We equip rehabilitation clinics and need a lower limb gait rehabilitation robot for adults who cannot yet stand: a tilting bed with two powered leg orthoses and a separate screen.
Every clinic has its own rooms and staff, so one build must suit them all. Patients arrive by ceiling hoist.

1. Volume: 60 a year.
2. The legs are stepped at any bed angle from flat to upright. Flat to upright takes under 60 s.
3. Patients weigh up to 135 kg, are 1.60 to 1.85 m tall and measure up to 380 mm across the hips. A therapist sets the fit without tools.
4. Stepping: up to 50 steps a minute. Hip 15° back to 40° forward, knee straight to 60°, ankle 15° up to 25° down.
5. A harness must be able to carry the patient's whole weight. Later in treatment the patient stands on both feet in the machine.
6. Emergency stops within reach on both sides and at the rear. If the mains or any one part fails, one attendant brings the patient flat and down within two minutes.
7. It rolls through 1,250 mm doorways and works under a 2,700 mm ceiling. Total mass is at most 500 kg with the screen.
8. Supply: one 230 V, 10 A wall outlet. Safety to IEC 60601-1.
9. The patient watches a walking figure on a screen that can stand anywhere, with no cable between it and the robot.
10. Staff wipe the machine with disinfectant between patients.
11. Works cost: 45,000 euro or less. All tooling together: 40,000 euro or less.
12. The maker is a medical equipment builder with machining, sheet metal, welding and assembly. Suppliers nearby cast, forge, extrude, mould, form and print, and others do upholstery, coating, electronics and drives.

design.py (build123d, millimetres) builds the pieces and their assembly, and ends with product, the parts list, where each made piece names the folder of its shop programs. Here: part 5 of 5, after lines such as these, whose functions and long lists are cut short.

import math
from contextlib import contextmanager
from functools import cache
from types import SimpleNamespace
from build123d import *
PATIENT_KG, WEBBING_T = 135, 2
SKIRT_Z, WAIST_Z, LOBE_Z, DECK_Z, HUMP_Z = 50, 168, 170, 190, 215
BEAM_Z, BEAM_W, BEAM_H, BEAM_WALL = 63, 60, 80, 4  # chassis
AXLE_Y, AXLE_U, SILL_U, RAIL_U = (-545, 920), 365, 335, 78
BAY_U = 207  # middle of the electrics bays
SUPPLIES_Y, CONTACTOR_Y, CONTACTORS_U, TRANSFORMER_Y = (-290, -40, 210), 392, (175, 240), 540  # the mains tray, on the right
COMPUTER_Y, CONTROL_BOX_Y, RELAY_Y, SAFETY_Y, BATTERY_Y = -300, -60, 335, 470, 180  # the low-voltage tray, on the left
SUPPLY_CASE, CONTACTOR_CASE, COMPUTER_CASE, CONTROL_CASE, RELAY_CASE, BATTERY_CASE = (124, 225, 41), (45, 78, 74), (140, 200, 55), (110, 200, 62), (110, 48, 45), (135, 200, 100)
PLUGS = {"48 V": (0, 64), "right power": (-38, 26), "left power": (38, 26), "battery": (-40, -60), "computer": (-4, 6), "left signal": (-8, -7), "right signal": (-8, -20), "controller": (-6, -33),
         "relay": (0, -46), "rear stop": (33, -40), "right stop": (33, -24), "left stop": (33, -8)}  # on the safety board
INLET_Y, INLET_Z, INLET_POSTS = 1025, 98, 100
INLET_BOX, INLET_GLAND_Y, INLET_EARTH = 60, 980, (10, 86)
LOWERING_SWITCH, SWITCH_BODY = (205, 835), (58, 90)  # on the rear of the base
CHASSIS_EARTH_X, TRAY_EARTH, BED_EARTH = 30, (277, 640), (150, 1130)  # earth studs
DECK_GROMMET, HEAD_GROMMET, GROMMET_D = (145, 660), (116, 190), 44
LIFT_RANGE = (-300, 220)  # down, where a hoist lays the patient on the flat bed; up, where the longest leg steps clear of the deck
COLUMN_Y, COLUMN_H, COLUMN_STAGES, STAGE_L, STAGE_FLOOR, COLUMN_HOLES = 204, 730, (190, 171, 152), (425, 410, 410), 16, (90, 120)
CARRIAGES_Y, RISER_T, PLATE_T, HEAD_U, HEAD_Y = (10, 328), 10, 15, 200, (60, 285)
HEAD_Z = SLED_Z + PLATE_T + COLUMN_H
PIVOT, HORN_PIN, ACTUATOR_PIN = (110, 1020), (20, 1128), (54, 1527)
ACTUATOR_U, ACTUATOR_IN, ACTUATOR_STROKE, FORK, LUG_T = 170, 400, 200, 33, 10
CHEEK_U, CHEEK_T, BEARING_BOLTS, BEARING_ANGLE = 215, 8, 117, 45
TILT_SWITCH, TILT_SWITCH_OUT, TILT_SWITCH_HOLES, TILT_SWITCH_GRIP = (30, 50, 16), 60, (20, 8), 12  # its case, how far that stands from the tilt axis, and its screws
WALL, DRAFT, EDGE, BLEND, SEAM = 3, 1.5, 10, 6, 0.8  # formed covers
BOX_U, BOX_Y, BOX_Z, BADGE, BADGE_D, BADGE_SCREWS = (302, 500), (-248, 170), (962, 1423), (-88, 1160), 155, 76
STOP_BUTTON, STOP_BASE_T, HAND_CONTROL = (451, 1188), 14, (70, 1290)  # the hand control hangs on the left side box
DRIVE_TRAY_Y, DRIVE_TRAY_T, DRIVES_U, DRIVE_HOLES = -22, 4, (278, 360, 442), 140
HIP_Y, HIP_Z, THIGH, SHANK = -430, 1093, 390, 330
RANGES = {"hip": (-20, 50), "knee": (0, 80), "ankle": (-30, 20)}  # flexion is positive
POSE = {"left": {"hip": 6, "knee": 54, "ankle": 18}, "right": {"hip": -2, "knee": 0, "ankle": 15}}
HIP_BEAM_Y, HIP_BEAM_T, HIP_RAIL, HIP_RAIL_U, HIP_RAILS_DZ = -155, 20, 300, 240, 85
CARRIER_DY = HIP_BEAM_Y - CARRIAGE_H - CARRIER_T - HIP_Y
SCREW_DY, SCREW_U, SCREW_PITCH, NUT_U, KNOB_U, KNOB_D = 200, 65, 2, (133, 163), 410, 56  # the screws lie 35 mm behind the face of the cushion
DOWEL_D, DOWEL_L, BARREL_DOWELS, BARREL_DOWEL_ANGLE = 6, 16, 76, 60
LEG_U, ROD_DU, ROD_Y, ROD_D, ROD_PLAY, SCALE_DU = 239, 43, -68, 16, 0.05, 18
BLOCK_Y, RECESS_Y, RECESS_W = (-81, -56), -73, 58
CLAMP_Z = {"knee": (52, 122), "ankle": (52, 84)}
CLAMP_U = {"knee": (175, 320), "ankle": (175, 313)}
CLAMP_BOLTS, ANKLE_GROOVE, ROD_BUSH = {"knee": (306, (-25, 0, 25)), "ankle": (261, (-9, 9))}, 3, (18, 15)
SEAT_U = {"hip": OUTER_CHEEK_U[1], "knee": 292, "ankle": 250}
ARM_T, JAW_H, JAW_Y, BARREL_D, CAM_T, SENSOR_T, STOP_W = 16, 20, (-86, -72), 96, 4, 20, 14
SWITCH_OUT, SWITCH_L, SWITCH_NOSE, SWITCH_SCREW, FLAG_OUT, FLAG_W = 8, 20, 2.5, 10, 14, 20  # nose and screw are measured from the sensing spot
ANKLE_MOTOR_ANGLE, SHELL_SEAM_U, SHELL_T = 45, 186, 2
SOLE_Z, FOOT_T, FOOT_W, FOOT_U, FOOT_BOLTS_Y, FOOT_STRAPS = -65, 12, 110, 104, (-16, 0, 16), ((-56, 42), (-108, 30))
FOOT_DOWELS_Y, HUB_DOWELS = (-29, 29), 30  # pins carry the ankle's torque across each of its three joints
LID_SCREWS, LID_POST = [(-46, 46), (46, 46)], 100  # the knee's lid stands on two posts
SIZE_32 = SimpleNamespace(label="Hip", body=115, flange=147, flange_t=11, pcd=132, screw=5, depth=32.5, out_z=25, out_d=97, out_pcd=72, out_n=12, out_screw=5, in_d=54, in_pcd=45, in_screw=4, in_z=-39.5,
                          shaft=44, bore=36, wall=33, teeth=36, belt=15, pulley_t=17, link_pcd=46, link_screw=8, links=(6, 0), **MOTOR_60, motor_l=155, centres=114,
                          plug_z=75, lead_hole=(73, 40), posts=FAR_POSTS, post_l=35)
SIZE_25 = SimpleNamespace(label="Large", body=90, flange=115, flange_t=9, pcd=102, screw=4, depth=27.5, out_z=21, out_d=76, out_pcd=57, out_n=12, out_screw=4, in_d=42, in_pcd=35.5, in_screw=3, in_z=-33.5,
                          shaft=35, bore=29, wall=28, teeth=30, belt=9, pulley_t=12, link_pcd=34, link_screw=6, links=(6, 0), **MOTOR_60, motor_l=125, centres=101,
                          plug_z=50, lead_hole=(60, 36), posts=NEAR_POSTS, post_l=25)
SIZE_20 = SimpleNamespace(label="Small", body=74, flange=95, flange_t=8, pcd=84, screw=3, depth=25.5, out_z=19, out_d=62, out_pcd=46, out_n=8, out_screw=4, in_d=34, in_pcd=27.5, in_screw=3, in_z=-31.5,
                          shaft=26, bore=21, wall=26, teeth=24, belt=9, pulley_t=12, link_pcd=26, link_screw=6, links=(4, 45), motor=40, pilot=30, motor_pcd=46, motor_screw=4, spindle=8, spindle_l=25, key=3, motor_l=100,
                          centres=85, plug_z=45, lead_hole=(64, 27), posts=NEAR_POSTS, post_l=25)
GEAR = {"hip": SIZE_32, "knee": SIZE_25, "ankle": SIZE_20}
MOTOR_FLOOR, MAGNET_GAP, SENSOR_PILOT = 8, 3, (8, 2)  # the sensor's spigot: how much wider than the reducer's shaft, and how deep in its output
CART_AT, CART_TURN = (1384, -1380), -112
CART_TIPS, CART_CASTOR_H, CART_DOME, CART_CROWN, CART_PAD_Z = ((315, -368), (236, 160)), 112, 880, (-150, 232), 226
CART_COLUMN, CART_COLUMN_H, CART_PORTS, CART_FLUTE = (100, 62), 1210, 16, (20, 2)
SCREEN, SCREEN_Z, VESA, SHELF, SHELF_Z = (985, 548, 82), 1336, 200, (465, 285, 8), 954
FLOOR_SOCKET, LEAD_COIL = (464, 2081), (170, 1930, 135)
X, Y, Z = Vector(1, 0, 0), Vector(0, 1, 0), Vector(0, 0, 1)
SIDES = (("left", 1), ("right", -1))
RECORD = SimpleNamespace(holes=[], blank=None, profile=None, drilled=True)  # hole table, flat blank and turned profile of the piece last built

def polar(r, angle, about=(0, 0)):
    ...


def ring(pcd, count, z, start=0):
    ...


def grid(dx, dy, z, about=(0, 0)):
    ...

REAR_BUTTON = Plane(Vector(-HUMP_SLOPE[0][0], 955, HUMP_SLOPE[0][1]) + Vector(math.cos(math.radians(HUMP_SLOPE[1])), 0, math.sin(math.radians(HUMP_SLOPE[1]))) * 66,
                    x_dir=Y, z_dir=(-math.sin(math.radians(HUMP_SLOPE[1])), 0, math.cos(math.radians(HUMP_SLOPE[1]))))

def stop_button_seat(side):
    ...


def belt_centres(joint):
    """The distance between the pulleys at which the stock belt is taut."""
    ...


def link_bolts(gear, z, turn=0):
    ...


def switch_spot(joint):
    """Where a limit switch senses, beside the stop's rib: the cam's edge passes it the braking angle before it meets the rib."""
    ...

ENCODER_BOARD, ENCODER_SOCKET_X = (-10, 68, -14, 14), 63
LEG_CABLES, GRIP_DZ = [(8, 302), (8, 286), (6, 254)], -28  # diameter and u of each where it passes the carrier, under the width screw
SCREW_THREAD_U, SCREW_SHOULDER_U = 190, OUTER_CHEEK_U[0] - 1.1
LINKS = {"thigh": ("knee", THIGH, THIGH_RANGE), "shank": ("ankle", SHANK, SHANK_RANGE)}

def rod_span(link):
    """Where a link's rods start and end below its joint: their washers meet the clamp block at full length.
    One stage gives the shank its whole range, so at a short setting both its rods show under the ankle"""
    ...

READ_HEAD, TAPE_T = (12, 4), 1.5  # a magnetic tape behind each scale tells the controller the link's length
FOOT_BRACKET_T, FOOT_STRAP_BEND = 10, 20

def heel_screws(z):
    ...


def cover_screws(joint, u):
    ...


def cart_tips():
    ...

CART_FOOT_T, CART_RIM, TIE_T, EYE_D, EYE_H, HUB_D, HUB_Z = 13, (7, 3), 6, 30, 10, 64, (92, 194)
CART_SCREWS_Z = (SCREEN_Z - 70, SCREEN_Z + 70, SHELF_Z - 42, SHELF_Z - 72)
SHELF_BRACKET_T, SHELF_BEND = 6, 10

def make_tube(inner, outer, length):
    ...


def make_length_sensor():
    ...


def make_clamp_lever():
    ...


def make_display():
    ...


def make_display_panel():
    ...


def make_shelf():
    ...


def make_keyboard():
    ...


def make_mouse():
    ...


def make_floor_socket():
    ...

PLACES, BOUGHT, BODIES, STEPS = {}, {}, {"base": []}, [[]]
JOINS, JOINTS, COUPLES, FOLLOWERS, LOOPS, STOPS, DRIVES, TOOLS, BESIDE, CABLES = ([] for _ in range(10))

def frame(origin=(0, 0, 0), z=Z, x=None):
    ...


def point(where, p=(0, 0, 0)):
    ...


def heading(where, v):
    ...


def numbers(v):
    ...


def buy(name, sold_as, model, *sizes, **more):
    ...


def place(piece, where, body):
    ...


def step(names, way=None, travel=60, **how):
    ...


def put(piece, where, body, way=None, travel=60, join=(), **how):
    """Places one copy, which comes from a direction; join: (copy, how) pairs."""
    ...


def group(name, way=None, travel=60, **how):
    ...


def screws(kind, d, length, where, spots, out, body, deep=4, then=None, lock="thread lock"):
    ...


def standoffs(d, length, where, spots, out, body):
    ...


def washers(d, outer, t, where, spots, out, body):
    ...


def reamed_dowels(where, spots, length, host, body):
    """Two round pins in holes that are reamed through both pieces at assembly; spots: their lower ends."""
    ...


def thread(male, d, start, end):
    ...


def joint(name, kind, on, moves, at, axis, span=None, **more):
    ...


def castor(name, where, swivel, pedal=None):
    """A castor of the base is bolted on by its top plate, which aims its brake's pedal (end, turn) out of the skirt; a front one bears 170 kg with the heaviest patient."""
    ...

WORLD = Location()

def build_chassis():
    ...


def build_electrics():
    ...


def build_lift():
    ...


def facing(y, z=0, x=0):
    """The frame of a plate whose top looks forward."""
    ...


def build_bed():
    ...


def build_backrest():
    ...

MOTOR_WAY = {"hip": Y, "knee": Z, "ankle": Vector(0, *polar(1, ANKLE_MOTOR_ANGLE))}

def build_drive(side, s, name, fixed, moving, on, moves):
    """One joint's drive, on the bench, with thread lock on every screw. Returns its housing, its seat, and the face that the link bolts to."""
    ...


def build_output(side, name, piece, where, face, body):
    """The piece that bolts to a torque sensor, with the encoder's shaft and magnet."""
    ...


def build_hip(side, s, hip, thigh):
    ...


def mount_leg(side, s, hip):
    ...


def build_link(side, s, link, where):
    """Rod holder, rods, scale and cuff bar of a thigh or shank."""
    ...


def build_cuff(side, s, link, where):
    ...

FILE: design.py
def build_joint_box(side, s, link, fixed, moving, moves, rods, scale):
    """The knee or ankle: built and covered on the bench, then slid up the rods and clamped."""
    name, length, (shortest, longest) = LINKS[link]
    body, up, front, outward = f"{side} {name} housing", heading(fixed, Z), heading(fixed, -Y), X * s
    middle, (bolt_u, bolts) = sum(CLAMP_Z[name]) / 2, CLAMP_BOLTS[name]
    clamp = fixed * Pos(0, 0, middle) * Rot(0, 90 - 90 * s, 0)
    with group(f"{side} {name}", way=-up, travel=220):
        *_, face = build_drive(side, s, name, fixed, moving, body, moves)
        if name == "knee":
            build_output(side, name, "Shank arm", moving * frame((s * LEG_U, 0, 0), X, Y), face, moves)
            screws("Cap", 6, 25, face, ring(SIZE_25.link_pcd, 6, ARM_T), Z, moves)
        else:
            hub = build_output(side, name, "Ankle hub", face, face, moves)
        block = put(name.capitalize() + " clamp block", clamp, body, front, 20)
        if name == "knee":  # the lower leg hangs well beyond this block, and would cock a bare bore
            bush = buy("Rod bush", f"PTFE-lined wrapped bush {ROD_D} x {ROD_BUSH[0]} x {ROD_BUSH[1]}", make_tube, ROD_D, ROD_BUSH[0] + 0.04, ROD_BUSH[1], material="phosphor bronze", finish="bronze", grams=6)
            for end, v in zip(CLAMP_Z[name], (-1, 1)):
                for du in (-ROD_DU, ROD_DU):
                    put(bush, fixed * frame((s * (LEG_U + du), ROD_Y, end), Z * -v), body, up * v, ROD_BUSH[1] + 2, [(block, "press")])
        screws("Cap", 6, 20, clamp, [(bolt_u, BLOCK_Y[0] + 15, dz) for dz in bolts], -Y, body)
        head = fixed * facing(JAW_Y[1] + 1 + READ_HEAD[1], middle, s * (LEG_U - SCALE_DU))
        put(buy("Length sensor", "absolute magnetic length sensor 5 V, flat read head 12 x 22 x 4, RS-485", make_length_sensor, material="PBT-GF30", finish="black plastic", grams=4), head, body, front, 16)
        screws("Countersunk", 3, 10, head, [(0, 0, READ_HEAD[1])], Z, body)
        wire_length_sensor(s, name, fixed, body)
        jaw = put("Clamp jaw", fixed * Pos(s * LEG_U, 0, middle), body, front, 12)
        if name == "knee":
            standoffs(4, LID_POST, fixed, [(s * SEAT_U[name], *p) for p in LID_SCREWS], -outward, body)
        put(f"{side.capitalize()} {name} cover", fixed, body, outward, 175)
        screws("Button", 4, 8, fixed, cover_screws(name, s * (CLAMP_U[name][1] + SHELL_T)), outward, body)
        put(f"{side.capitalize()} {name} lid", fixed, body, -outward, 25)
        inner = s * (CLAMP_U[name][0] - SHELL_T)
        reach, spots = (25, [(inner, *p) for p in LID_SCREWS]) if name == "knee" else (8, cover_screws(name, inner))
        screws("Button", 4, reach, fixed, spots, -outward, body)
        lever = buy("Clamping lever", "adjustable clamping lever M6 x 25, lever 63 mm, zinc", make_clamp_lever, material="zinc", finish="black paint", grams=60, threads=[thread(True, 6, (0, 0, 0), (0, 0, -25))])
        put(lever, fixed * frame((s * LEG_U, JAW_Y[0], middle), -Y, (s, 0, 0.2 * s - 0.1)), body, front, 30)
        if name == "ankle":
            bracket = moving * frame((s * (FOOT_U + FOOT_W / 2 + FOOT_BRACKET_T), 0, 0), -outward, Y * -s)
            put("Foot bracket", bracket, moves, -outward, 10)
            screws("Countersunk", SIZE_20.link_screw, 60, bracket, link_bolts(SIZE_20, FOOT_BRACKET_T), Z, moves)
            reamed_dowels(bracket, ring(HUB_DOWELS, 2, -DOWEL_L / 2, 90), DOWEL_L, hub, moves)
    ends = [(s * (LEG_U + v * ROD_DU), ROD_Y, length - rod_span(link)[1]) for v in (1, -1)]
    end_stop, _ = washers(6, 20, 2, fixed, ends, -Z, f"{side} {link}")
    screws("Button", 6, 12, fixed, [(x, y, z - 2) for x, y, z in ends], -Z, f"{side} {link}")
    slide = f"{side} {link} length"
    joint(slide, "slide", f"{side} {link}", body, point(fixed, (s * LEG_U, ROD_Y, middle)), -up, (shortest - length, longest - length), holds_by=[jaw, rods[0]], after={"lift": LIFT_RANGE[1]})
    STOPS.extend([{"joint": slide, "at": shortest - length, "between": [scale, block]}, {"joint": slide, "at": longest - length, "between": [end_stop, block]}])


def build_foot(side, s, foot):
    body, sole = side + " foot", foot * Pos(s * FOOT_U, 0, SOLE_Z)
    with group(side + " foot", X * -s, 12):
        plate = put("Foot plate", sole, body)
        put("Heel cup", sole, body, heading(sole, Z), 10)
        screws("Tapping", 3.9, 22, sole, heel_screws(-FOOT_T), -Z, body)
        for half, v in (("tongue", -s), ("strap", s)):
            for part, (y, _) in zip(("Instep", "Toe"), FOOT_STRAPS):
                put(f"{part} {half}", sole * frame((v * (FOOT_W / 2 + WEBBING_T), y, -FOOT_T / 2), X * -v, Z), body, heading(sole, Z), 55)
        for v in (-1, 1):
            washers(5, 15, 1, sole, [(v * (FOOT_W / 2 + 2), y, -FOOT_T / 2) for y, _ in FOOT_STRAPS], X * v, body)
            screws("Button", 5, 12, sole, [(v * (FOOT_W / 2 + 3), y, -FOOT_T / 2) for y, _ in FOOT_STRAPS], X * v, body)
    edge = sole * frame((s * FOOT_W / 2, 0, -FOOT_T / 2), X * s, Y)
    screws("Button", 6, 25, edge, [(y, 0, FOOT_BRACKET_T) for y in FOOT_BOLTS_Y], Z, body)
    reamed_dowels(edge, [(y, 0, -DOWEL_L / 2) for y in FOOT_DOWELS_Y], DOWEL_L, plate, body)
    TOOLS.append({"on": plate, "at": numbers(point(sole, (0, -50, 0))), "payload_kg": 10})  # weighs on the hip as a whole 22 kg limb does in cuffs and foot plate


def leg_frames(side):
    hip = Pos(0, HIP_Y, HIP_Z)
    thigh = hip * Rot(-POSE[side]["hip"], 0, 0)
    knee = thigh * Pos(0, 0, -THIGH)
    shank_ = knee * Rot(POSE[side]["knee"], 0, 0)
    ankle = shank_ * Pos(0, 0, -SHANK)
    return hip, thigh, knee, shank_, ankle, ankle * Rot(-POSE[side]["ankle"], 0, 0)


def build_leg(side, s):
    hip, thigh, knee, shin, ankle, foot = leg_frames(side)
    with group(side + " leg", -Y, 260):
        build_hip(side, s, hip, thigh)
        build_joint_box(side, s, "thigh", knee, shin, side + " shank", *build_link(side, s, "thigh", thigh))
        build_joint_box(side, s, "shank", ankle, foot, side + " foot", *build_link(side, s, "shank", shin))
        build_foot(side, s, foot)
        build_cuff(side, s, "thigh", thigh)
        build_cuff(side, s, "shank", shin)
    mount_leg(side, s, hip)


def build_cart():
    cart, body, count = Pos(*CART_AT, 0) * Rot(0, 0, CART_TURN), "base", len(BODIES["base"])
    front, face = heading(cart, -Y), -CART_COLUMN[1] / 2
    with group("cart", Z, 20):
        put("Cart foot", cart, body)
        column = put("Cart column", cart * Pos(0, 0, CART_PAD_Z), body, Z, 10)
        put("Column cap", cart * Pos(0, 0, CART_PAD_Z + CART_COLUMN_H), body, Z, 10, [(column, "glue")])
        with group("cart brace", -Z, 110):
            hub = put("Cart hub", cart, body)
            for x, y in cart_tips():
                way = Vector(x, y).normalized()
                tie = put("Long cart tie" if y < 0 else "Short cart tie", cart * frame((0, 0, 0), way.cross(Z), way), body, -Z, 60, [(hub, "weld")])
                put("Tie eye", cart * Pos(x, y, CART_CASTOR_H), body, -Z, 15, [(tie, "weld")])
        screws("Cap", 8, 150, cart, [(s * CART_PORTS, 0, HUB_Z[0]) for s in (-1, 1)], -Z, body)
        for k, tip in enumerate(cart_tips()):
            castor(f"cart castor {k + 1}", cart * Pos(*tip, CART_CASTOR_H), Rot(0, 0, -110))
        put("Shelf bracket", cart * frame((0, face, 0), -Y, Z), body, front, 10)
        screws("Button", 5, 12, cart, [(s * 12, face - SHELF_BRACKET_T, z) for s in (-1, 1) for z in CART_SCREWS_Z[2:]], -Y, body)
        pad = put("Shelf pad", cart * Pos(0, face - 64, SHELF_Z - 2), body, Z, 10, [("Shelf bracket-1", "glue")])
        shelf = put(buy("Glass shelf", "toughened glass 465 x 285 x 8, notched, edges ground", make_shelf, material="glass", finish="clear", grams=2450), cart * Pos(0, 22, SHELF_Z), body, Z, 10, [(pad, "glue")])
        plate, sold = cart * facing(face, SCREEN_Z), "42 inch display 230 V 90 W with wireless receiver, VESA 200"
        put("Screen plate", plate, body, front, 10)
        screws("Countersunk", 5, 12, plate, [(s * 12, z - SCREEN_Z, 5) for s in (-1, 1) for z in CART_SCREWS_Z[:2]], Z, body)
        step([place(buy("Display", sold, make_display, material="ABS", finish="black plastic", grams=9000), plate * Pos(0, 0, 5), body),
              place(buy("Display panel", sold, make_display_panel, material="glass", finish="#6470b0 paint", grams=2000), plate * Pos(0, 0, 5), body)], front, 10)
        screws("Cap", 6, 12, plate, grid(VESA, VESA, 0), -Z, body, lock="nylon patch")  # a liquid lock would crack the display's ABS
        back = face - 5 - SCREEN[2] + 26  # the screen's own mains cord is unplugged and hung up behind it
        cable(4, BLACK_CABLE, -front, front, (body, cart, (430, back, 1255), (470, back + 32, 1242), (484, back + 40, 1210), (470, back + 32, 1178), (430, back, 1165)))
        top = SHELF_Z + SHELF[2]
        put(buy("Keyboard", "wireless keypad", make_keyboard, material="ABS", finish="grey plastic", grams=190), cart * Pos(-40, -134, top), body, Z, 10, [(shelf, "rests")])
        put(buy("Mouse", "wireless mouse", make_mouse, material="ABS", finish="black plastic", grams=80), cart * Pos(-120, -228, top) * Rot(0, 0, 70), body, Z, 10, [(shelf, "rests")])
    # The twin socket and its coiled lead come with the set; the robot's own mains cord ends in it, and its second outlet is for the screen's
    put(buy("Floor socket", "medical twin socket 230 V 10 A, round, with lead", make_floor_socket, material="PC-ABS V0", finish="white plastic", grams=700), Pos(*FLOOR_SOCKET, 0), body, Z, 10)
    BESIDE.extend(BODIES["base"][count:])


def cable(d, finish, start, end, *runs):
    """A cable that leaves along start and arrives along end; each run is a body, a frame, and points in that frame."""
    stops = [(body, point(where, p)) for body, where, *spots in runs for p in spots]
    chords = [(b - a).normalized() for (_, a), (_, b) in zip(stops, stops[1:])]
    ways = [Vector(start), *(a + b for a, b in zip(chords, chords[1:])), Vector(end)]
    CABLES.append({"d": d, "finish": finish, "through": [[body, numbers(p), numbers(way.normalized())] for (body, p), way in zip(stops, ways)]})


BLACK_CABLE, GREY_CABLE, EARTH_WIRE = "black rubber", "grey plastic", "green plastic"


def on_board(plug):
    """The top of a plug on the safety board."""
    return PLUGS[plug][0] + BAY_U, PLUGS[plug][1] + SAFETY_Y, BEAM_Z + 14


def terminal(u, y, case, way):
    """A place on the terminals of a unit that stands at y; way: the end that they face."""
    return u, y + way * (case[1] / 2 - 8), BEAM_Z + case[2] / 2


def rise(spot, top):
    """From a plug straight up to a height."""
    return spot, (spot[0], spot[1], top)


def coil(u, pitch, centre, r, start, quarters, hand=1):
    """Turns about a line along x, a point to each eighth of a turn."""
    return [(u + pitch * k / 8, *polar(r, start + hand * 45 * k, centre)) for k in range(2 * quarters + 1)]


def wire_base():
    def lead(d, start, end, *spots, finish=GREY_CABLE):
        cable(d, finish, start, end, ("base", WORLD, *spots))

    def arch(d, a, b, top, finish=GREY_CABLE):
        """Up from one plug, along at a height, and down into another."""
        way = Vector(b[0] - a[0], b[1] - a[1])
        bend = way.normalized() * min(4 * d, way.length / 2 - 1)
        knees = [Vector(a[0], a[1], top - bend.length), Vector(a[0], a[1], top) + bend, Vector(b[0], b[1], top) - bend, Vector(b[0], b[1], top - bend.length)]
        CABLES.append({"d": d, "finish": finish, "through": [["base", numbers(spot), numbers(along)] for spot, along in zip((a, *knees, b), (Z, Z, way.normalized(), way.normalized(), -Z, -Z))]})

    (sx, sy), (cx, cy, r), back = FLOOR_SOCKET, LEAD_COIL, INLET_Y - 21
    lead(9, Y, -Z, (0, INLET_Y - 7, INLET_Z - 14), (0, 1130, 80), (-40, 1450, 14), (-14, 1800, 55), (110, 1930, 90), (238, 2030, 156), (366, sy, 197), (455, sy, 180), (sx + 30, sy, 112), finish=BLACK_CABLE)
    lead(8, -X, Y, (sx - 88, sy, 20), (sx - 130, sy, 18), (sx - 200, sy - 5, 12), *((*polar(r + 3 * math.sin(k), 90 + 45 * k, (cx, cy)), 5 + 8.5 * (k // 8)) for k in range(0, 21)), (cx + r + 15, cy + 70, 28), (cx + r + 20, 2420, 4), finish="white plastic")
    gland = [(0, INLET_GLAND_Y + dy, INLET_Z + dz) for dy, dz in ((24, 2), (7, 9), (0, 26), (0, 42), (0, 54), (0, 62), (-8, 81), (-28, 89))]
    lead(8, -Y, -Y, *gland, (-14, 915, 185), (-70, 865, 176), (-190, 760, 156), (-BAY_U, TRANSFORMER_Y + 88, 110), finish=BLACK_CABLE)
    stud = (CHASSIS_EARTH_X, AXLE_Y[1], BEAM_Z + BEAM_H + 3.2)
    lead(4, -Y, -Y, *((INLET_EARTH[0], y, INLET_EARTH[1]) for y in (back, AXLE_Y[1] + BEAM_H / 2 + 3.2)), finish=EARTH_WIRE)
    for s in (-1, 1):
        lead(4, Z, -Z, stud, (stud[0] + s * 30, 900, 176), (s * 150, 790, 150), (s * 240, 720, 122), (s * TRAY_EARTH[0], TRAY_EARTH[1] + 8, 110), (s * TRAY_EARTH[0], TRAY_EARTH[1], BEAM_Z + 6), finish=EARTH_WIRE)
    cable(4, EARTH_WIRE, Z, X, ("base", WORLD, stud, (40, 885, 176), (120, 760, 160), (DECK_GROMMET[0], 690, 150)), *loom(9), ("bed", WORLD, (125, 152, 1110), (175, *BED_EARTH), (CHEEK_U - 3.2, *BED_EARTH)))
    # Mains, on the right-hand tray
    chopper, high, low = (lambda u, y=y: terminal(-u, y, SUPPLY_CASE, 1) for y in SUPPLIES_Y)
    first, second = (lambda du, u=u: terminal(du - u, CONTACTOR_Y, CONTACTOR_CASE, -1) for u in CONTACTORS_U)
    for du, (x, y, z) in ((30, first(9)), (-2, low(BAY_U + 2))):
        lead(6, -Y, -Z, (-BAY_U + du, TRANSFORMER_Y - 80 + du / 6, BEAM_Z + 86), (x, y + 26, 150), (x, y + 6, 142), (x, y, 124), (x, y, z), finish=BLACK_CABLE)
    arch(6, first(-9), second(9), 160, BLACK_CABLE)
    arch(6, second(-9), high(250), 150, BLACK_CABLE)
    arch(7, high(200), chopper(200), 130)
    # Over the middle beams, behind the rails, to the left-hand tray
    battery, controller, relay = (lambda u, at=at: terminal(u, *at) for at in ((BATTERY_Y, BATTERY_CASE, -1), (CONTROL_BOX_Y, CONTROL_CASE, 1), (RELAY_Y, RELAY_CASE, 1)))

    def across(k):
        """One of three lanes, from beside the contactors round the ends of the rails."""
        u, y, z = 138 - 8 * k, 606 - 8 * k, 160
        return (-u, 420, z), (-u, y - 38, z), (11 - u, y - 11, z), (38 - u, y, z), (85, y, z)

    def past_battery(z):
        return (126, 360, z), (124, 280, z), (124, 110, z)

    lead(7, Z, -Z, *rise(high(165), 115), (-150, 130, 152), (-138, 300, 160), *across(0), (150, 588, 160), (195, 545, 135), *rise(on_board("48 V"), 105)[::-1])
    lead(7, Z, -Z, *rise(low(160), 110), (-134, 365, 150), *across(1), (113, 585, 164), (124, 555, 166), *past_battery(166), (134, 80, 174), (158, 76, 168), *rise(battery(165), 140)[::-1])
    lead(5, Z, -Z, *rise(first(0), 135), (-155, 375, 152), *across(2), (113, 578, 154), (128, 550, 150), (150, 410, 140), *rise(relay(165), 110)[::-1])
    rear = REAR_BUTTON.location
    lead(5, heading(rear, -X), -Z, point(rear, (-20, 0, -26)), (-440, 915, 172), (-400, 895, 184), (-300, 830, 172), (-100, 800, 152), (120, 770, 150), (230, 700, 112), (272, 560, 118), (262, 450, 122),
         *rise(on_board("rear stop"), 100)[::-1])
    arch(7, battery(250), controller(250), 170)
    arch(6, on_board("relay"), relay(BAY_U), 125)
    for plug, z, *rest in (("battery", 152, (132, 66, 160), (170, 66, 176), *rise(battery(185), 145)[::-1]), ("controller", 140, (135, 62, 142), (175, 45, 150), *rise(controller(195), 122)[::-1]),
                           ("computer", 128, (128, -120, 135), (160, -190, 140), *rise(terminal(180, COMPUTER_Y, COMPUTER_CASE, 1), 115)[::-1])):
        x, y, _ = on_board(plug)
        lead(6, Z, -Z, *rise(on_board(plug), 100), ((x + 126) / 2 + 15, y - 25, z - 4), *past_battery(z), *rest)
    # The column and both tilt actuators are fed through the lowering switch, which has its own lead from the battery.
    for u, lane in ((166, 10), (BAY_U + 27, 3), (BAY_U - 27, 7)):
        x, y, z = on_switch(18, lane)
        lead(7, Z, Y, *from_controller(u, lane), (276, 640, z), (x + 8, y - 50, z), (x, y, z), finish=BLACK_CABLE)
    x, y, z = on_switch(2, 8)
    lead(7, Z, Y, *rise(battery(225), 154), (226, 94, 170), (230, 112, 177), (268, 200, 176), (274, 420, 176), (264, 620, 166), (x + 6, y - 60, z), (x, y, z), finish=BLACK_CABLE)
    cable(7, BLACK_CABLE, -Y, -Y, ("base", WORLD, *from_switch(10)), *loom(10)[:1], ("base", WORLD, (120, 640, 330)),
          ("sled", WORLD, (70, 520, 390), (30, 400, 300), (20, 345, 256), (20, COLUMN_Y + COLUMN_STAGES[0] / 2, 250)))
    # The battery's plus goes from the lowering switch out to the tilt switch and back, before it reaches the pole that lowers the column.
    u, y, top = CHEEK_U - TILT_SWITCH[2] / 2, PIVOT[0], PIVOT[1] + TILT_SWITCH_OUT + TILT_SWITCH[1]
    cable(7, BLACK_CABLE, -Y, -Z, ("base", WORLD, *from_switch(11)), *loom(11), ("bed", WORLD, (116, 140, 1115), (130, 130, 1165), (170, 120, top + 55), (u, y, top + 20), (u, y, top)))
    # The hand control's cord goes to its socket on the actuator controller, and the cores of its reset key go on to the safety relay
    spiral = [(415 + 1.25 * k, *polar(9, 90 * k, (BOX_Y[0] - 9, 1238))) for k in range(65)]
    cable(3, BLACK_CABLE, Z, Z, ("base", WORLD, *from_controller(222, 8), *to_deck(8)), *loom(8),
          ("bed", WORLD, (120, 110, 1110), (150, 80, 1170), (215, 60, 1200), (262, 30, 1270), (330, -100, 1260), (385, -200, 1196), (398, BOX_Y[0] - 4, 1198), (406, BOX_Y[0] - 12, 1218), *spiral,
           (499, BOX_Y[0] - 1, 1248), (510, BOX_Y[0] + 10, 1266), (513, -205, 1258), (513, -130, 1180), (513, 30, 1150), (513, HAND_CONTROL[0], HAND_CONTROL[1] - 110), (513, HAND_CONTROL[0], HAND_CONTROL[1] - 85)))
    arch(3, controller(208), relay(235), 176)


# Where each cable lies in the loom: power, signal, stop button and tilt actuator of the left side, the same of the right, hand control, earth, column, tilt switch
LANES = [polar(11.5, a) for a in (0, 48, 88, 128, 180, 228, 268, 308)] + [(-3, 0), (3, 0), (0, -5), (0, 5)]
LANE_Z = {3: 138, 7: 150, 8: 162, 10: 174, 11: 162}  # of the actuator controller's and the tilt switch's cables, under the deck


def to_deck(lane):
    """Under the deck to its grommet."""
    (dx, dy), (gx, gy) = LANES[lane], DECK_GROMMET
    return (190 + 7 * lane, 600, 128 - dy), (gx + dx + 10, gy - 16 + dy, 142 - dy / 2)


def from_controller(u, lane):
    """From the actuator controller past the battery and the safety board."""
    z = LANE_Z[lane]
    return *rise(terminal(u, CONTROL_BOX_Y, CONTROL_CASE, 1), 112), (max(u + 15, (u + 288) / 2 - 8), 45, z), (284, 70, z), (288, 105, z), (288, 150, z), (288, 420, z), (284, 530, z)


def on_switch(dx, lane):
    return LOWERING_SWITCH[0] + dx, LOWERING_SWITCH[1] - SWITCH_BODY[0] / 2, LANE_Z[lane]


def from_switch(lane):
    """From the lowering switch to the deck's grommet."""
    (dx, dy), (gx, gy), (x, y, z) = LANES[lane], DECK_GROMMET, on_switch(-16, lane)
    return (x, y, z), (x - 8, y - 50, z - 6), (gx + dx + 10, gy + dy + 36, 142), (gx + dx + 2, gy + dy + 7, 156)


def loom(lane):
    """From the deck in a slack loop to the head of the column, and round the tilt axis into the bed."""
    (dx, dy), (gx, gy), (hx, hy) = LANES[lane], DECK_GROMMET, HEAD_GROMMET
    return [("base", WORLD, (gx + dx, gy + dy, DECK_Z - 8), (gx + dx, gy + dy, 270)), ("sled", WORLD, (gx + dx - 4, 560, 400 + dy), (gx + dx - 10, 420, 330 + dy), (hx + dx + 16, 270, 240 + dy)),
            ("column middle", WORLD, (hx + dx + 8, hy - dy, 430)), ("lift frame", WORLD, (hx + dx, hy - dy, 800), (hx + dx, hy - dy, HEAD_Z + PLATE_T + 10), (hx + dx, 165 - dy, 1055 - dy))]

def wire_bed(side, s):
    face, top, low, lane = DRIVE_TRAY_Y + 36, BADGE[1] + 51, BADGE[1] - 51, 2 - 2 * s
    inner = DRIVES_U[0]

    def from_board(d, plug, k, finish, end, *spots):
        x, y, _ = start = on_board(f"{side} {plug}")
        cable(d, finish, Z, end, ("base", WORLD, *rise(start, 110), (x, y + 35, 145 + 6 * k), *to_deck(lane + k)), *loom(lane + k), ("bed", WORLD, (100 + 10 * s + 6 * k, 95, 1105), *spots))

    from_board(10, "power", 0, BLACK_CABLE, -Y, (60 + 70 * s, 85, 1170), (s * 215, 85, 1200), (s * inner - 16, 55, top), (s * inner - 16, face, top))
    from_board(7, "signal", 1, BLACK_CABLE, -Y, (60 + 70 * s, 97, 1180), (s * 215, 97, 1212), (s * inner, 60, top + 6), (s * inner, face, top))
    button = point(stop_button_seat(s).location, (0, 0, -WALL - 40))
    from_board(5, "stop", 2, GREY_CABLE, -Y, (60 + 70 * s, 106, 1188), (s * 215, 106, 1220), (s * 330, 70, 1270), (s * 430, -25, 1282), (s * 455, -110, 1225), tuple(button))
    cable(7, BLACK_CABLE, -Y, X * s, ("base", WORLD, *from_switch(lane + 3)), *loom(lane + 3),
          ("bed", WORLD, (125, 125, 1120), (70 + 40 * s, 110, 1300), (s * 85, 70, 1440), (s * 100, 30, 1472), (s * (ACTUATOR_U - 33), 20, 1474)))
    for a, b in zip(DRIVES_U, DRIVES_U[1:]):
        cable(8, BLACK_CABLE, Y, -Y, ("bed", WORLD, (s * a + 20, face, top), (s * (a + b) / 2 + 4, face + 40, top + 14 - 14 * s), (s * b - 12, face, top)))
    hip, thigh, knee, shin, ankle, _ = leg_frames(side)
    carrier, housing, shank_ = side + " carrier", side + " knee housing", side + " shank"
    sided = lambda spots: ((s * u, y, z) for u, y, z in spots)

    def to_carrier(k):
        u, (_, grip_u) = DRIVES_U[k], LEG_CABLES[k]
        return [("bed", WORLD, (s * u, face, low), (s * u, face + 38, low - 30), (s * (u + 300) / 2, 0, 1040 - 10 * k), (s * (316 - 12 * k), -85, HIP_Z - 32), (s * (316 - 12 * k), HIP_BEAM_Y + 10, HIP_Z - 20)),
                (carrier, hip, *((s * grip_u, CARRIER_DY + dy, GRIP_DZ) for dy in (20, 5, -8)))]

    plug = SEAT_U["hip"] + SIZE_32.wall - MOTOR_FLOOR - SIZE_32.plug_z
    cable(8, BLACK_CABLE, Y, -Y, *to_carrier(0), (carrier, hip, *sided([(LEG_CABLES[0][1], 175, -36), (plug + 4, 145, -37), (plug, belt_centres("hip") + 10, -37)])))
    # Spring coils behind the hip motor and behind the shank's rod holder give 250 and 180 mm for the joints' ranges and the links' lengths.
    for k, (d, y) in enumerate(((8, 37), (6, 49)), 1):
        turns = coil(LEG_CABLES[k][1], -d - 2, (182, GRIP_DZ - 26), 26, 90, 9)
        runs = [*to_carrier(k), (carrier, hip, *sided(turns), (s * (turns[-1][0] + 4 * k - 4), 128, -104 - 8 * k)), (side + " thigh", thigh, (s * 262, y + 14, -165)), (housing, knee, (s * 260, y, 175), (s * 260, y, 112))]
        if k == 1:
            cable(d, BLACK_CABLE, Y, heading(knee, -Z), *runs)
        else:
            cable(d, BLACK_CABLE, Y, heading(ankle, -Z), *runs, (housing, knee, (s * 251, 55, 60), (s * 251, 53, 10)), (shank_, shin, (s * 258, 26, -90), *sided(coil(270, -8, (2, -140), 21, 0, 8, -1))),
                  (side + " ankle housing", ankle, (s * 223, 42, 125), (s * 223, 42, 90)))


SENSOR_SPIRALS = {"hip": (405, 68), "knee": (450, 54), "ankle": (360, 46)}  # degrees of wrap in the middle of the range, and outer radius
SPIRAL_END = 75


def wire_drive(joint, now, seat, hand, on, moves):
    """Leads from the encoder, the limit switches and the torque sensor to the motor's socket.
    The sensor's lead is set as a flat spiral round its rim, which winds up and opens like a clock spring from one hard stop to the other."""
    gear = GEAR[joint]
    (hx, hy), x, y = gear.lead_hole, belt_centres(joint) - 10, gear.motor / 2 + 7
    board, socket, (switch, spot) = -gear.wall - gear.post_l, MOTOR_FLOOR - gear.wall + gear.plug_z, switch_spot(joint)
    at = lambda *spots, body=on: (body, seat, *((a, hand * b, c) for a, b, c in spots))
    along, up, aside = heading(seat, X), heading(seat, Z), heading(seat, Y * hand)
    hip, under = gear is SIZE_32, -gear.wall - 5
    way_out = [(hx + 9, hy, 26), (hx + 14, y + 2, socket - 14)] * hip  # the hip's socket lies outside its cover
    cable(2.5, GREY_CABLE, up, along, at((ENCODER_SOCKET_X, 0, board), (ENCODER_SOCKET_X + 9 * hip, 12 - 9 * hip, under - 1.5), (hx, hy - 9 + 3 * (not hip), under - 1), (hx, hy, -gear.wall - 1), (hx, hy, 5 - gear.wall), (hx, hy, 0),
                                         *(way_out or [(hx, hy, socket - 18)]), (x, y, socket - 7)))
    tail, low, high = spot + SWITCH_L - SWITCH_NOSE, gear.out_z - 3.5, gear.out_z + CAM_T + 3
    cable(2.5, GREY_CABLE, aside, along, at((switch, tail, low), (switch + 10, tail + 9, low + 1), *way_out[1:], (x, y + 3, socket - 3)))
    cable(2.5, GREY_CABLE, -aside, along, at((switch, -tail, low), (switch + 6, -tail - 8, (low + high) / 2), (switch + 12, -tail, high), (switch + 12, y - 12, high), *way_out[1:], (x, y, socket + 2)))
    (middle, outer), rim, z = SENSOR_SPIRALS[joint], gear.out_d / 2, high + 0.5
    wrap = middle + (1 if hip else -1) * (now - sum(RANGES[joint]) / 2)
    turn = lambda gone: (*polar(max(rim + 6, (rim + 7 + (outer - rim - 7) * (gone - 30) / (wrap - 30)) * middle / wrap), SPIRAL_END + wrap - gone), z)
    wound = [(*polar(rim, SPIRAL_END + wrap), z), *(turn(30 + (middle - 138) * k / 6) for k in range(7))]
    leave = heading(seat, Vector(*polar(1, hand * (SPIRAL_END + wrap - 55))))
    cable(2.5, GREY_CABLE, leave, along, at(*wound, body=moves), at(turn(wrap - 40), turn(wrap), (switch - 6, y + (19 if joint == "knee" else 14), z), *way_out[1:], (x, y, socket + 7)))


def wire_length_sensor(s, joint, where, body):
    """Down its groove, under the clamp block, and back to the motor's socket."""
    u, y, (low, high) = LEG_U - SCALE_DU, JAW_Y[1] + 1 + READ_HEAD[1] / 2, CLAMP_Z[joint]
    rest = {"knee": [(u, -38, 62), (u + 4, 20, 62), (244, 38, 72), (254, 37, belt_centres("knee") - 10)], "ankle": [(u - 6, -42, 54), (u - 8, 0, 62), (u - 6, 34, 72)]}[joint]
    spots = [(u, y, (low + high) / 2 - 6), (u, y, low), (u, y + 8, low - 8), *rest]
    cable(2.5, GREY_CABLE, heading(where, -Z), heading(where, MOTOR_WAY[joint]), (body, where, *((s * a, b, c) for a, b, c in spots)))


def build():
    build_chassis()
    build_electrics()
    build_lift()
    build_bed()
    for side, s in SIDES:
        build_leg(side, s)
    build_backrest()
    build_cart()
    wire_base()
    for side, s in SIDES:
        wire_bed(side, s)


# ================================================================ Materials and finishes of the made pieces
STEEL, ALUMINIUM, WHITE, GREY = "structural steel S355", "aluminium 6061-T6", "#f1efe9 paint", "#5c5e66 paint"
MADE = {name: {"folder": name.lower().replace(" ", "_"), "material": material, "finish": finish} for material, finish, names in (
    (STEEL, "black paint", ("Cross beam", "Long beam", "Beam tie", "Rail strip", "Front lashing bracket", "Side lashing bracket", "Deck rib", "Deck joist", "Cover boss", "Beam cap", "Outrigger",
                            "Lobe block", "Strut lug", "Gas spring lug", "Inlet box")),
    (STEEL, WHITE, ("Riser", "Column plate", "Head plate", "Horn", "Wing", "Wing tube", "Wing root rib", "Wing saddle", "Wing end rib", "Wing lug",
                    "Bed tube", "Bed cheek", "Cover bar", "Spine pad", "Beam pad", "Actuator lug", "Spine")),
    (STEEL, "#d9d9d6 paint", ("Strut",)),
    (STEEL, "zinc steel", ("Shelf bracket",)),
    (STEEL, "blackened steel", ("Large nut plate", "Small nut plate")),
    ("mild steel S235", "zinc steel", ("Inlet plate", "Screen plate", "Drive tray")),
    ("galvanised steel DX51D", "zinc steel", ("Supply tray", "Control tray")),
    ("wear steel 450 HB", "blackened steel", ("Hip cam", "Knee cam", "Ankle cam")),
    ("steel C45", "blackened steel", ("Tilt shaft",)),
    ("alloy steel 42CrMo4", "blackened steel", ("Actuator pin", "Clamp jaw")),
    ("alloy steel 42CrMo4", "chrome", ("Thigh rod", "Shank rod")),
    ("stainless steel 303", "stainless steel", ("Width screw", "Hip encoder shaft", "Long encoder shaft", "Short encoder shaft")),
    ("stainless steel 304", "polished stainless steel", ("Harness bar", "Bar flange", "Bar collar", "Thigh scale", "Shank scale")),
    (ALUMINIUM, "aluminium", ("Left post", "Right post", "Post spacer", "Clamp cap", "Clamp saddle", "Hip pulley", "Large pulley", "Small pulley", "Bar bracket", "Hip top bar", "Nut block",
                              "Screw guard", "Shank cuff bar", "Foot bracket", "Foot plate")),
    ("aluminium 7075-T6", "aluminium", ("Hip housing", "Knee housing", "Left ankle housing", "Right ankle housing", "Rod holder", "Shank arm", "Knee clamp block", "Ankle clamp block",
                                        "Hip stop block", "Large stop block", "Small stop block", "Ankle hub", "Thigh cuff bar")),
    ("aluminium 7075-T6", "#55575e anodised aluminium", ("Thigh arm", "Outer barrel", "Inner barrel", "Inner cheek")),
    (ALUMINIUM, "black anodised aluminium", ("Hip beam", "Hip carrier", "Outer cheek", "Width knob")),
    ("aluminium 5052-H32", WHITE, ("Front panel", "Lower back panel", "Service hatch")),
    ("aluminium 5052-H32", "black paint", ("Left cuff shell", "Right cuff shell", "Left thigh shell", "Right thigh shell")),
    ("aluminium 6063-T6", "aluminium", ("Cart column",)),
    (ALUMINIUM, "#8f9096 paint", ("Cart hub", "Long cart tie", "Short cart tie", "Tie eye")),
    ("aluminium A356", "#a9a9ad paint", ("Cart foot",)),
    ("ABS", "#f1efe9 plastic", ("Base cover", "Lower shroud", "Upper shroud", "Upper back cover", "Left side box", "Right side box", "Post cap")),
    ("ABS", "#aab0bb plastic", ("Screw disc", "Column cap")),
    ("PA12", GREY, ("Upper hip cover", "Lower hip cover", "Hip cap", "Left knee cover", "Right knee cover", "Left knee lid", "Right knee lid", "Left ankle cover", "Right ankle cover", "Left ankle lid", "Right ankle lid")),
    ("PA12", "black plastic", ("Strap hook", "Heel cup")),
    ("plywood", "birch", ("Backrest board",)),
    ("foam", "grey foam", ("Backrest foam",)),
    ("foam", "black foam", ("Left cuff pad", "Right cuff pad", "Left thigh pad", "Right thigh pad")),
    ("leather", "#625f8c leather", ("Backrest cover",)),  # wipe-clean leather cloth
    ("fabric", "#c8232c fabric", ("Harness strap",)),
    ("fabric", "black fabric", ("Instep strap", "Instep tongue", "Toe strap", "Toe tongue")),
    ("rubber EPDM", "black rubber", ("Bar buffer", "Shelf pad", "Cable grip")),
    ("FR4", "green", ("Encoder board", "Safety board")),
    (ALUMINIUM, "aluminium", ("Tilt cam",)),
) for name in names}
MALE_THREADS = {"Width screw": (16, SCREW_U, SCREW_THREAD_U), "Hip encoder shaft": (6, 2, 9), "Long encoder shaft": (6, 2, 9), "Short encoder shaft": (6, 2, 9)}


@cache
def model(name):
    """A piece's solid, and its threads."""
    RECORD.holes = []
    solid = globals()["make_" + MADE[name]["folder"]]() if name in MADE else BOUGHT[name][0](*BOUGHT[name][1])
    threads = [thread(False, h["d"], h["at"], h["at"] + h["way"] * h["depth"]) for h in RECORD.holes if h["kind"] == "tapped"]
    if name in MALE_THREADS:
        d, start, end = MALE_THREADS[name]
        threads.append(thread(True, d, Z * start, Z * end))
    return solid, threads


def copies(name):
    return [where * model(name)[0] for where in PLACES[name]]


def entry(name):
    facts = MADE[name] if name in MADE else BOUGHT[name][2]
    threads = facts.get("threads", []) + model(name)[1]
    return {**facts, **({"threads": threads} if threads else {})}


SWING, STANCE, STRAIGHT = {"hip": 32, "knee": 62, "ankle": 10}, {"hip": -10, "knee": 6, "ankle": -14}, {"hip": 0, "knee": 0, "ankle": 0}


def stride(left, right):
    return {f"{side} {name}": angle - POSE[side][name] for side, angles in (("left", left), ("right", right)) for name, angle in angles.items()}


if __name__ == "__main__":
    build()
    assembly = Compound(children=[
        *copies("Long beam"),  # Long beam
        *copies("Beam tie"),  # Beam tie
        *copies("Rail strip"),  # Rail strip
        *copies("Cross beam"),  # Cross beam
        *copies("Front lashing bracket"),  # Front lashing bracket
        *copies("Inlet box"),  # Inlet box
        *copies("Side lashing bracket"),  # Side lashing bracket
        *copies("Deck rib"),  # Deck rib
        *copies("Deck joist"),  # Deck joist
        *copies("Cover boss"),  # Cover boss
        *copies("Beam cap"),  # Beam cap
        *copies("Outrigger"),  # Outrigger
        *copies("Lobe block"),  # Lobe block
        *copies("Strut lug"),  # Strut lug
        *copies("Gas spring lug"),  # Gas spring lug
        *copies("Strut bush"),  # Strut bush
        *copies("Front castor plate"),  # Front castor plate
        *copies("Base castor hood"),  # Base castor hood
        *copies("Base castor wheel"),  # Base castor wheel
        *copies("Front castor pedal"),  # Front castor pedal
        *copies("Cap screw M8x16 with thread lock"),  # Cap screw M8x16 with thread lock
        *copies("Rear castor plate"),  # Rear castor plate
        *copies("Rear castor pedal"),  # Rear castor pedal
        *copies("Deck rail"),  # Deck rail
        *copies("Cap screw M5x16"),  # Cap screw M5x16
        *copies("Rail carriage"),  # Rail carriage
        *copies("Earth tag"),  # Earth tag
        *copies("Button screw M4x6"),  # Button screw M4x6
        *copies("Supply tray"),  # Supply tray
        *copies("Brake chopper"),  # Brake chopper
        *copies("Power supply 48 V"),  # Power supply 48 V
        *copies("Power supply 24 V"),  # Power supply 24 V
        *copies("Contactor"),  # Contactor
        *copies("Isolating transformer"),  # Isolating transformer
        *copies("Button screw M4x8"),  # Button screw M4x8
        *copies("Earth nut"),  # Earth nut
        *copies("Control tray"),  # Control tray
        *copies("Control computer"),  # Control computer
        *copies("Actuator controller"),  # Actuator controller
        *copies("Safety relay"),  # Safety relay
        *copies("Lowering battery"),  # Lowering battery
        *copies("Standoff M3x12"),  # Standoff M3x12
        *copies("Board nut"),  # Board nut
        *copies("Safety board"),  # Safety board
        *copies("Button screw M3x6"),  # Button screw M3x6
        *copies("Inlet gland"),  # Inlet gland
        *copies("Standoff M4x65"),  # Standoff M4x65
        *copies("Inlet plate"),  # Inlet plate
        *copies("Mains inlet"),  # Mains inlet
        *copies("Base cover"),  # Base cover
        *copies("Rear stop button plate"),  # Rear stop button plate
        *copies("Rear stop button head"),  # Rear stop button head
        *copies("Rear stop button contacts"),  # Rear stop button contacts
        *copies("Lowering switch head"),  # Lowering switch head
        *copies("Lowering switch contacts"),  # Lowering switch contacts
        *copies("Deck grommet"),  # Deck grommet
        *copies("Hatch insert"),  # Hatch insert
        *copies("Service hatch"),  # Service hatch
        *copies("Button screw M6x16"),  # Button screw M6x16
        *copies("Cover knob"),  # Cover knob
        *copies("Riser"),  # Riser
        *copies("Column plate"),  # Column plate
        *copies("Lifting column foot"),  # Lifting column foot
        *copies("Lifting column middle"),  # Lifting column middle
        *copies("Lifting column head"),  # Lifting column head
        *copies("Countersunk screw M10x30"),  # Countersunk screw M10x30
        *copies("Cap screw M5x30"),  # Cap screw M5x30
        *copies("Head plate"),  # Head plate
        *copies("Horn"),  # Horn
        *copies("Wing"),  # Wing
        *copies("Wing tube"),  # Wing tube
        *copies("Wing saddle"),  # Wing saddle
        *copies("Wing root rib"),  # Wing root rib
        *copies("Wing end rib"),  # Wing end rib
        *copies("Wing lug"),  # Wing lug
        *copies("Cap screw M10x30"),  # Cap screw M10x30
        *copies("Tilt cam"),  # Tilt cam
        *copies("Head grommet"),  # Head grommet
        *copies("Gas spring cylinder"),  # Gas spring cylinder
        *copies("Gas spring rod"),  # Gas spring rod
        *copies("Shoulder screw 8x12"),  # Shoulder screw 8x12
        *copies("Standoff M5x37"),  # Standoff M5x37
        *copies("Lower shroud"),  # Lower shroud
        *copies("Button screw M5x12"),  # Button screw M5x12
        *copies("Post spacer"),  # Post spacer
        *copies("Left post"),  # Left post
        *copies("Post cap"),  # Post cap
        *copies("Cap screw M8x90"),  # Cap screw M8x90
        *copies("Strut"),  # Strut
        *copies("Shoulder screw 12x16"),  # Shoulder screw 12x16
        *copies("Shoulder screw 12x38"),  # Shoulder screw 12x38
        *copies("Right post"),  # Right post
        *copies("Standoff M5x75"),  # Standoff M5x75
        *copies("Standoff M5x15"),  # Standoff M5x15
        *copies("Lower back panel"),  # Lower back panel
        *copies("Bed tube"),  # Bed tube
        *copies("Bed cheek"),  # Bed cheek
        *copies("Cover bar"),  # Cover bar
        *copies("Spine pad"),  # Spine pad
        *copies("Beam pad"),  # Beam pad
        *copies("Actuator lug"),  # Actuator lug
        *copies("Tilt bearing inner ring"),  # Tilt bearing inner ring
        *copies("Tilt bearing housing"),  # Tilt bearing housing
        *copies("Hexagon screw M14x40"),  # Hexagon screw M14x40
        *copies("Lock nut M14"),  # Lock nut M14
        *copies("Tilt switch plunger"),  # Tilt switch plunger
        *copies("Tilt switch case"),  # Tilt switch case
        *copies("Tilt shaft"),  # Tilt shaft
        *copies("Set screw M6x5"),  # Set screw M6x5
        *copies("Set screw M5x20"),  # Set screw M5x20
        *copies("Tilt actuator housing"),  # Tilt actuator housing
        *copies("Tilt actuator rod"),  # Tilt actuator rod
        *copies("Pin shim"),  # Pin shim
        *copies("Actuator pin"),  # Actuator pin
        *copies("Pin clip"),  # Pin clip
        *copies("Hip beam"),  # Hip beam
        *copies("Hip rail"),  # Hip rail
        *copies("Cap screw M8x30"),  # Cap screw M8x30
        *copies("Drive tray"),  # Drive tray
        *copies("Cap screw M6x12 with thread lock"),  # Cap screw M6x12 with thread lock
        *copies("Hip servo drive"),  # Hip servo drive
        *copies("Cap screw M4x8 with thread lock"),  # Cap screw M4x8 with thread lock
        *copies("Servo drive"),  # Servo drive
        *copies("Harness bar"),  # Harness bar
        *copies("Bar flange"),  # Bar flange
        *copies("Cap screw M10x20 with thread lock"),  # Cap screw M10x20 with thread lock
        *copies("Upper shroud"),  # Upper shroud
        *copies("Strap hook"),  # Strap hook
        *copies("Tapping screw 3.9x13"),  # Tapping screw 3.9x13
        *copies("Bar collar"),  # Bar collar
        *copies("Bar buffer"),  # Bar buffer
        *copies("Upper back cover"),  # Upper back cover
        *copies("Crank hole plug"),  # Crank hole plug
        *copies("Crank clip"),  # Crank clip
        *copies("Hand crank"),  # Hand crank
        *copies("Left side box"),  # Left side box
        *copies("Stop button base"),  # Stop button base
        *copies("Stop button plate"),  # Stop button plate
        *copies("Stop button head"),  # Stop button head
        *copies("Stop button contacts"),  # Stop button contacts
        *copies("Countersunk screw M4x8"),  # Countersunk screw M4x8
        *copies("Screw disc"),  # Screw disc
        *copies("Hand control clip"),  # Hand control clip
        *copies("Hand control"),  # Hand control
        *copies("Spine"),  # Spine
        *copies("Right side box"),  # Right side box
        *copies("Standoff M4x15"),  # Standoff M4x15
        *copies("Standoff M4x55"),  # Standoff M4x55
        *copies("Front panel"),  # Front panel
        *copies("Hip housing"),  # Hip housing
        *copies("Hip reducer housing"),  # Hip reducer housing
        *copies("Hip reducer output"),  # Hip reducer output
        *copies("Hip reducer input shaft"),  # Hip reducer input shaft
        *copies("Cap screw M5x25"),  # Cap screw M5x25
        *copies("Hip stop block"),  # Hip stop block
        *copies("Limit switch"),  # Limit switch
        *copies("Countersunk screw M3x10"),  # Countersunk screw M3x10
        *copies("Hip cam"),  # Hip cam
        *copies("Hip torque sensor"),  # Hip torque sensor
        *copies("Dowel pin"),  # Dowel pin
        *copies("Diamond pin"),  # Diamond pin
        *copies("Hip pulley"),  # Hip pulley
        *copies("Cap screw M4x22"),  # Cap screw M4x22
        *copies("Hip servo case"),  # Hip servo case
        *copies("Hip servo shaft"),  # Hip servo shaft
        *copies("Hip motor pulley"),  # Hip motor pulley
        *copies("Set screw M4x5"),  # Set screw M4x5
        *copies("Hip belt"),  # Hip belt
        *copies("Standoff M3x35"),  # Standoff M3x35
        *copies("Encoder board"),  # Encoder board
        *copies("Outer cheek"),  # Outer cheek
        *copies("Screw bush"),  # Screw bush
        *copies("Cap screw M8x40"),  # Cap screw M8x40
        *copies("Outer barrel"),  # Outer barrel
        *copies("Hip encoder shaft"),  # Hip encoder shaft
        *copies("Encoder magnet"),  # Encoder magnet
        *copies("Thigh arm"),  # Thigh arm
        *copies("Inner barrel"),  # Inner barrel
        *copies("Inner cheek"),  # Inner cheek
        *copies("Hip bearing outer ring"),  # Hip bearing outer ring
        *copies("Hip bearing inner ring"),  # Hip bearing inner ring
        *copies("Hip cap"),  # Hip cap
        *copies("Bar bracket"),  # Bar bracket
        *copies("Cap screw M6x20"),  # Cap screw M6x20
        *copies("Hip carrier"),  # Hip carrier
        *copies("Cable grip"),  # Cable grip
        *copies("Long dowel pin"),  # Long dowel pin
        *copies("Cap screw M6x30"),  # Cap screw M6x30
        *copies("Width screw"),  # Width screw
        *copies("Nut block"),  # Nut block
        *copies("Screw guard"),  # Screw guard
        *copies("Width knob"),  # Width knob
        *copies("Set screw M5x6"),  # Set screw M5x6
        *copies("Rod holder"),  # Rod holder
        *copies("Thigh rod"),  # Thigh rod
        *copies("Thigh scale"),  # Thigh scale
        *copies("Thigh length tape"),  # Thigh length tape
        *copies("Thigh cuff bar"),  # Thigh cuff bar
        *copies("Knee housing"),  # Knee housing
        *copies("Large reducer housing"),  # Large reducer housing
        *copies("Large reducer output"),  # Large reducer output
        *copies("Large reducer input shaft"),  # Large reducer input shaft
        *copies("Cap screw M4x20"),  # Cap screw M4x20
        *copies("Large stop block"),  # Large stop block
        *copies("Cap screw M4x25"),  # Cap screw M4x25
        *copies("Knee cam"),  # Knee cam
        *copies("Large torque sensor"),  # Large torque sensor
        *copies("Large pulley"),  # Large pulley
        *copies("Cap screw M3x16"),  # Cap screw M3x16
        *copies("Large servo case"),  # Large servo case
        *copies("Large servo shaft"),  # Large servo shaft
        *copies("Large nut plate"),  # Large nut plate
        *copies("Cap screw M5x20"),  # Cap screw M5x20
        *copies("Knee motor pulley"),  # Knee motor pulley
        *copies("Knee belt"),  # Knee belt
        *copies("Standoff M3x25"),  # Standoff M3x25
        *copies("Shank arm"),  # Shank arm
        *copies("Long encoder shaft"),  # Long encoder shaft
        *copies("Cap screw M6x25"),  # Cap screw M6x25
        *copies("Knee clamp block"),  # Knee clamp block
        *copies("Rod bush"),  # Rod bush
        *copies("Length sensor"),  # Length sensor
        *copies("Clamp jaw"),  # Clamp jaw
        *copies("Standoff M4x100"),  # Standoff M4x100
        *copies("Left knee cover"),  # Left knee cover
        *copies("Left knee lid"),  # Left knee lid
        *copies("Button screw M4x25"),  # Button screw M4x25
        *copies("Clamping lever"),  # Clamping lever
        *copies("Washer 6x20"),  # Washer 6x20
        *copies("Button screw M6x12"),  # Button screw M6x12
        *copies("Shank rod"),  # Shank rod
        *copies("Shank scale"),  # Shank scale
        *copies("Shank length tape"),  # Shank length tape
        *copies("Shank cuff bar"),  # Shank cuff bar
        *copies("Left ankle housing"),  # Left ankle housing
        *copies("Small reducer housing"),  # Small reducer housing
        *copies("Small reducer output"),  # Small reducer output
        *copies("Small reducer input shaft"),  # Small reducer input shaft
        *copies("Small stop block"),  # Small stop block
        *copies("Cap screw M3x20"),  # Cap screw M3x20
        *copies("Ankle cam"),  # Ankle cam
        *copies("Small torque sensor"),  # Small torque sensor
        *copies("Small pulley"),  # Small pulley
        *copies("Small servo case"),  # Small servo case
        *copies("Small servo shaft"),  # Small servo shaft
        *copies("Small nut plate"),  # Small nut plate
        *copies("Ankle motor pulley"),  # Ankle motor pulley
        *copies("Ankle belt"),  # Ankle belt
        *copies("Ankle hub"),  # Ankle hub
        *copies("Short encoder shaft"),  # Short encoder shaft
        *copies("Ankle clamp block"),  # Ankle clamp block
        *copies("Left ankle cover"),  # Left ankle cover
        *copies("Left ankle lid"),  # Left ankle lid
        *copies("Foot bracket"),  # Foot bracket
        *copies("Countersunk screw M6x60"),  # Countersunk screw M6x60
        *copies("Foot plate"),  # Foot plate
        *copies("Heel cup"),  # Heel cup
        *copies("Tapping screw 3.9x22"),  # Tapping screw 3.9x22
        *copies("Instep tongue"),  # Instep tongue
        *copies("Toe tongue"),  # Toe tongue
        *copies("Instep strap"),  # Instep strap
        *copies("Toe strap"),  # Toe strap
        *copies("Washer 5x15"),  # Washer 5x15
        *copies("Button screw M6x25"),  # Button screw M6x25
        *copies("Left thigh shell"),  # Left thigh shell
        *copies("Left thigh pad"),  # Left thigh pad
        *copies("Thigh cuff strap"),  # Thigh cuff strap
        *copies("Button screw M6x20"),  # Button screw M6x20
        *copies("Left cuff shell"),  # Left cuff shell
        *copies("Left cuff pad"),  # Left cuff pad
        *copies("Shank cuff strap"),  # Shank cuff strap
        *copies("Upper hip cover"),  # Upper hip cover
        *copies("Button screw M4x16"),  # Button screw M4x16
        *copies("Lower hip cover"),  # Lower hip cover
        *copies("Hip top bar"),  # Hip top bar
        *copies("Right knee cover"),  # Right knee cover
        *copies("Right knee lid"),  # Right knee lid
        *copies("Right ankle housing"),  # Right ankle housing
        *copies("Right ankle cover"),  # Right ankle cover
        *copies("Right ankle lid"),  # Right ankle lid
        *copies("Right thigh shell"),  # Right thigh shell
        *copies("Right thigh pad"),  # Right thigh pad
        *copies("Right cuff shell"),  # Right cuff shell
        *copies("Right cuff pad"),  # Right cuff pad
        *copies("Backrest board"),  # Backrest board
        *copies("Tee nut"),  # Tee nut
        *copies("Backrest foam"),  # Backrest foam
        *copies("Backrest cover"),  # Backrest cover
        *copies("Clamp saddle"),  # Clamp saddle
        *copies("Strap buckle"),  # Strap buckle
        *copies("Harness strap"),  # Harness strap
        *copies("Sling sleeve"),  # Sling sleeve
        *copies("Cap screw M8x55"),  # Cap screw M8x55
        *copies("Lock nut M8"),  # Lock nut M8
        *copies("Clamp cap"),  # Clamp cap
        *copies("Clamp knob"),  # Clamp knob
        *copies("Cart foot"),  # Cart foot
        *copies("Cart column"),  # Cart column
        *copies("Column cap"),  # Column cap
        *copies("Cart hub"),  # Cart hub
        *copies("Long cart tie"),  # Long cart tie
        *copies("Tie eye"),  # Tie eye
        *copies("Short cart tie"),  # Short cart tie
        *copies("Cap screw M8x150"),  # Cap screw M8x150
        *copies("Cart castor stem"),  # Cart castor stem
        *copies("Cart castor hood"),  # Cart castor hood
        *copies("Cart castor wheel"),  # Cart castor wheel
        *copies("Shelf bracket"),  # Shelf bracket
        *copies("Shelf pad"),  # Shelf pad
        *copies("Glass shelf"),  # Glass shelf
        *copies("Screen plate"),  # Screen plate
        *copies("Countersunk screw M5x12"),  # Countersunk screw M5x12
        *copies("Display"),  # Display
        *copies("Display panel"),  # Display panel
        *copies("Cap screw M6x12 with nylon patch"),  # Cap screw M6x12 with nylon patch
        *copies("Keyboard"),  # Keyboard
        *copies("Mouse"),  # Mouse
        *copies("Floor socket"),  # Floor socket
    ])

    product = {
        "name": "lower limb gait rehabilitation robot",
        "yearly": 60,
        "pieces": {name: entry(name) for name in PLACES},
        "bodies": BODIES,
        "joins": JOINS,
        "joints": JOINTS,
        "stops": STOPS,
        "loops": LOOPS,
        "couples": COUPLES,
        "followers": FOLLOWERS,
        "drives": DRIVES,
        "tools": TOOLS,
        # 230 V, 6.5 A: inlet with switch and fuses, isolating transformer, the 24 V supply, and through two contactors in series the 48 V supply. Earth goes to a stud in the inlet's box,
        # and from a second one on the chassis to both trays and the bed.
        # 48 V, 21 A, with a brake chopper: to the safety board, and for each leg through a 20 A fuse and a 10 mm cable to the three servo drives in that side box.
        # 24 V, 35 A, through the battery unit: its 35 A outlet feeds the controller of the column and both tilt actuators (10 A each, tilt and lift together); its 10 A outlet feeds the
        # safety board, which fuses it at 3 A each for the computer, the safety relay with the contactors, and each leg's drive logic, brakes and sensors.
        # Each leg's 7 mm cable has that 24 V, CAN and both safe-torque-off channels. Each servo drive (hip 20 A, 40 A peak; the others 10 A, 30 A peak) feeds one motor, its brake and its
        # encoder by one hybrid cable, which also has cores for that joint's torque sensor (24 V, CAN), encoder board and length sensor (5 V, RS-485) and two limit switches (24 V).
        # Each stop button has its own cable and plug, and the board puts the three in series in both channels of the safety relay. The relay's two outputs hold the contactors, the drives'
        # safe torque off and the actuator controller's enable, so a stop takes the power from all eight axes and the brakes of all six leg joints close. It stays stopped until
        # the reset key is pressed, and a welded contactor blocks the reset.
        # A failure of the mains or the controls doesn't strand the patient. While it is held, the lowering switch takes the tilt actuators (turned left) or the column (turned right) off the controller and puts them, to run down,
        # on the battery's 25 A outlet: it needs no mains, computer, controller, relay or reset, and the legs stay without power. The column's way runs through the tilt switch, on its own
        # two-core 7 mm cable, so the bed must be laid back first, which lifts the feet clear; a broken core leaves the column standing. With no battery either, the hand crank on the bed's back
        # fits both actuators and then the column. A lever on each hip and knee motor releases its brake.
        "cables": CABLES,
        "order": STEPS[0],
        "beside": BESIDE,
        "tolerances": {"together": [["Hip housing", "Outer cheek"], ["Hip carrier", "Outer cheek"], ["Hip carrier", "Inner cheek"], ["Ankle hub", "Foot bracket"], ["Foot bracket", "Foot plate"]]},
        "carries": [{"on": ["Strap buckle-1", "Strap buckle-2"], "newtons": round(PATIENT_KG * 9.81)}, {"on": ["Foot plate-1", "Foot plate-2"], "newtons": round(PATIENT_KG * 9.81)}],
        "spec": {"grams": 360000, "volts": 230, "watts": 1500,
                 "loads": [{"on": "Backrest board-1", "newtons": 900, "way": [0, 1, 0]}, {"on": "Glass shelf-1", "newtons": 100}]},  # a lying patient's trunk; a leaning hand
        "show": [
            {"move": {"lift": 120, **stride(SWING, STANCE)}, "seconds": 0.6},
            {"move": stride(STANCE, SWING), "seconds": 0.7},
            {"move": stride(SWING, STANCE), "seconds": 0.7},
            {"move": {"tilt": 45, "lift": -100, **stride(STANCE, SWING)}, "seconds": 0.9},
            {"move": {"tilt": 90, "lift": LIFT_RANGE[0], **stride(SWING, STANCE)}, "seconds": 0.9},
            {"move": stride(STRAIGHT, STRAIGHT), "seconds": 0.6},
            {"move": {"tilt": 30}, "seconds": 0.9},
            {"move": {"tilt": 0, "lift": 0, **stride(POSE["left"], POSE["right"])}, "seconds": 0.9},
        ],
    }
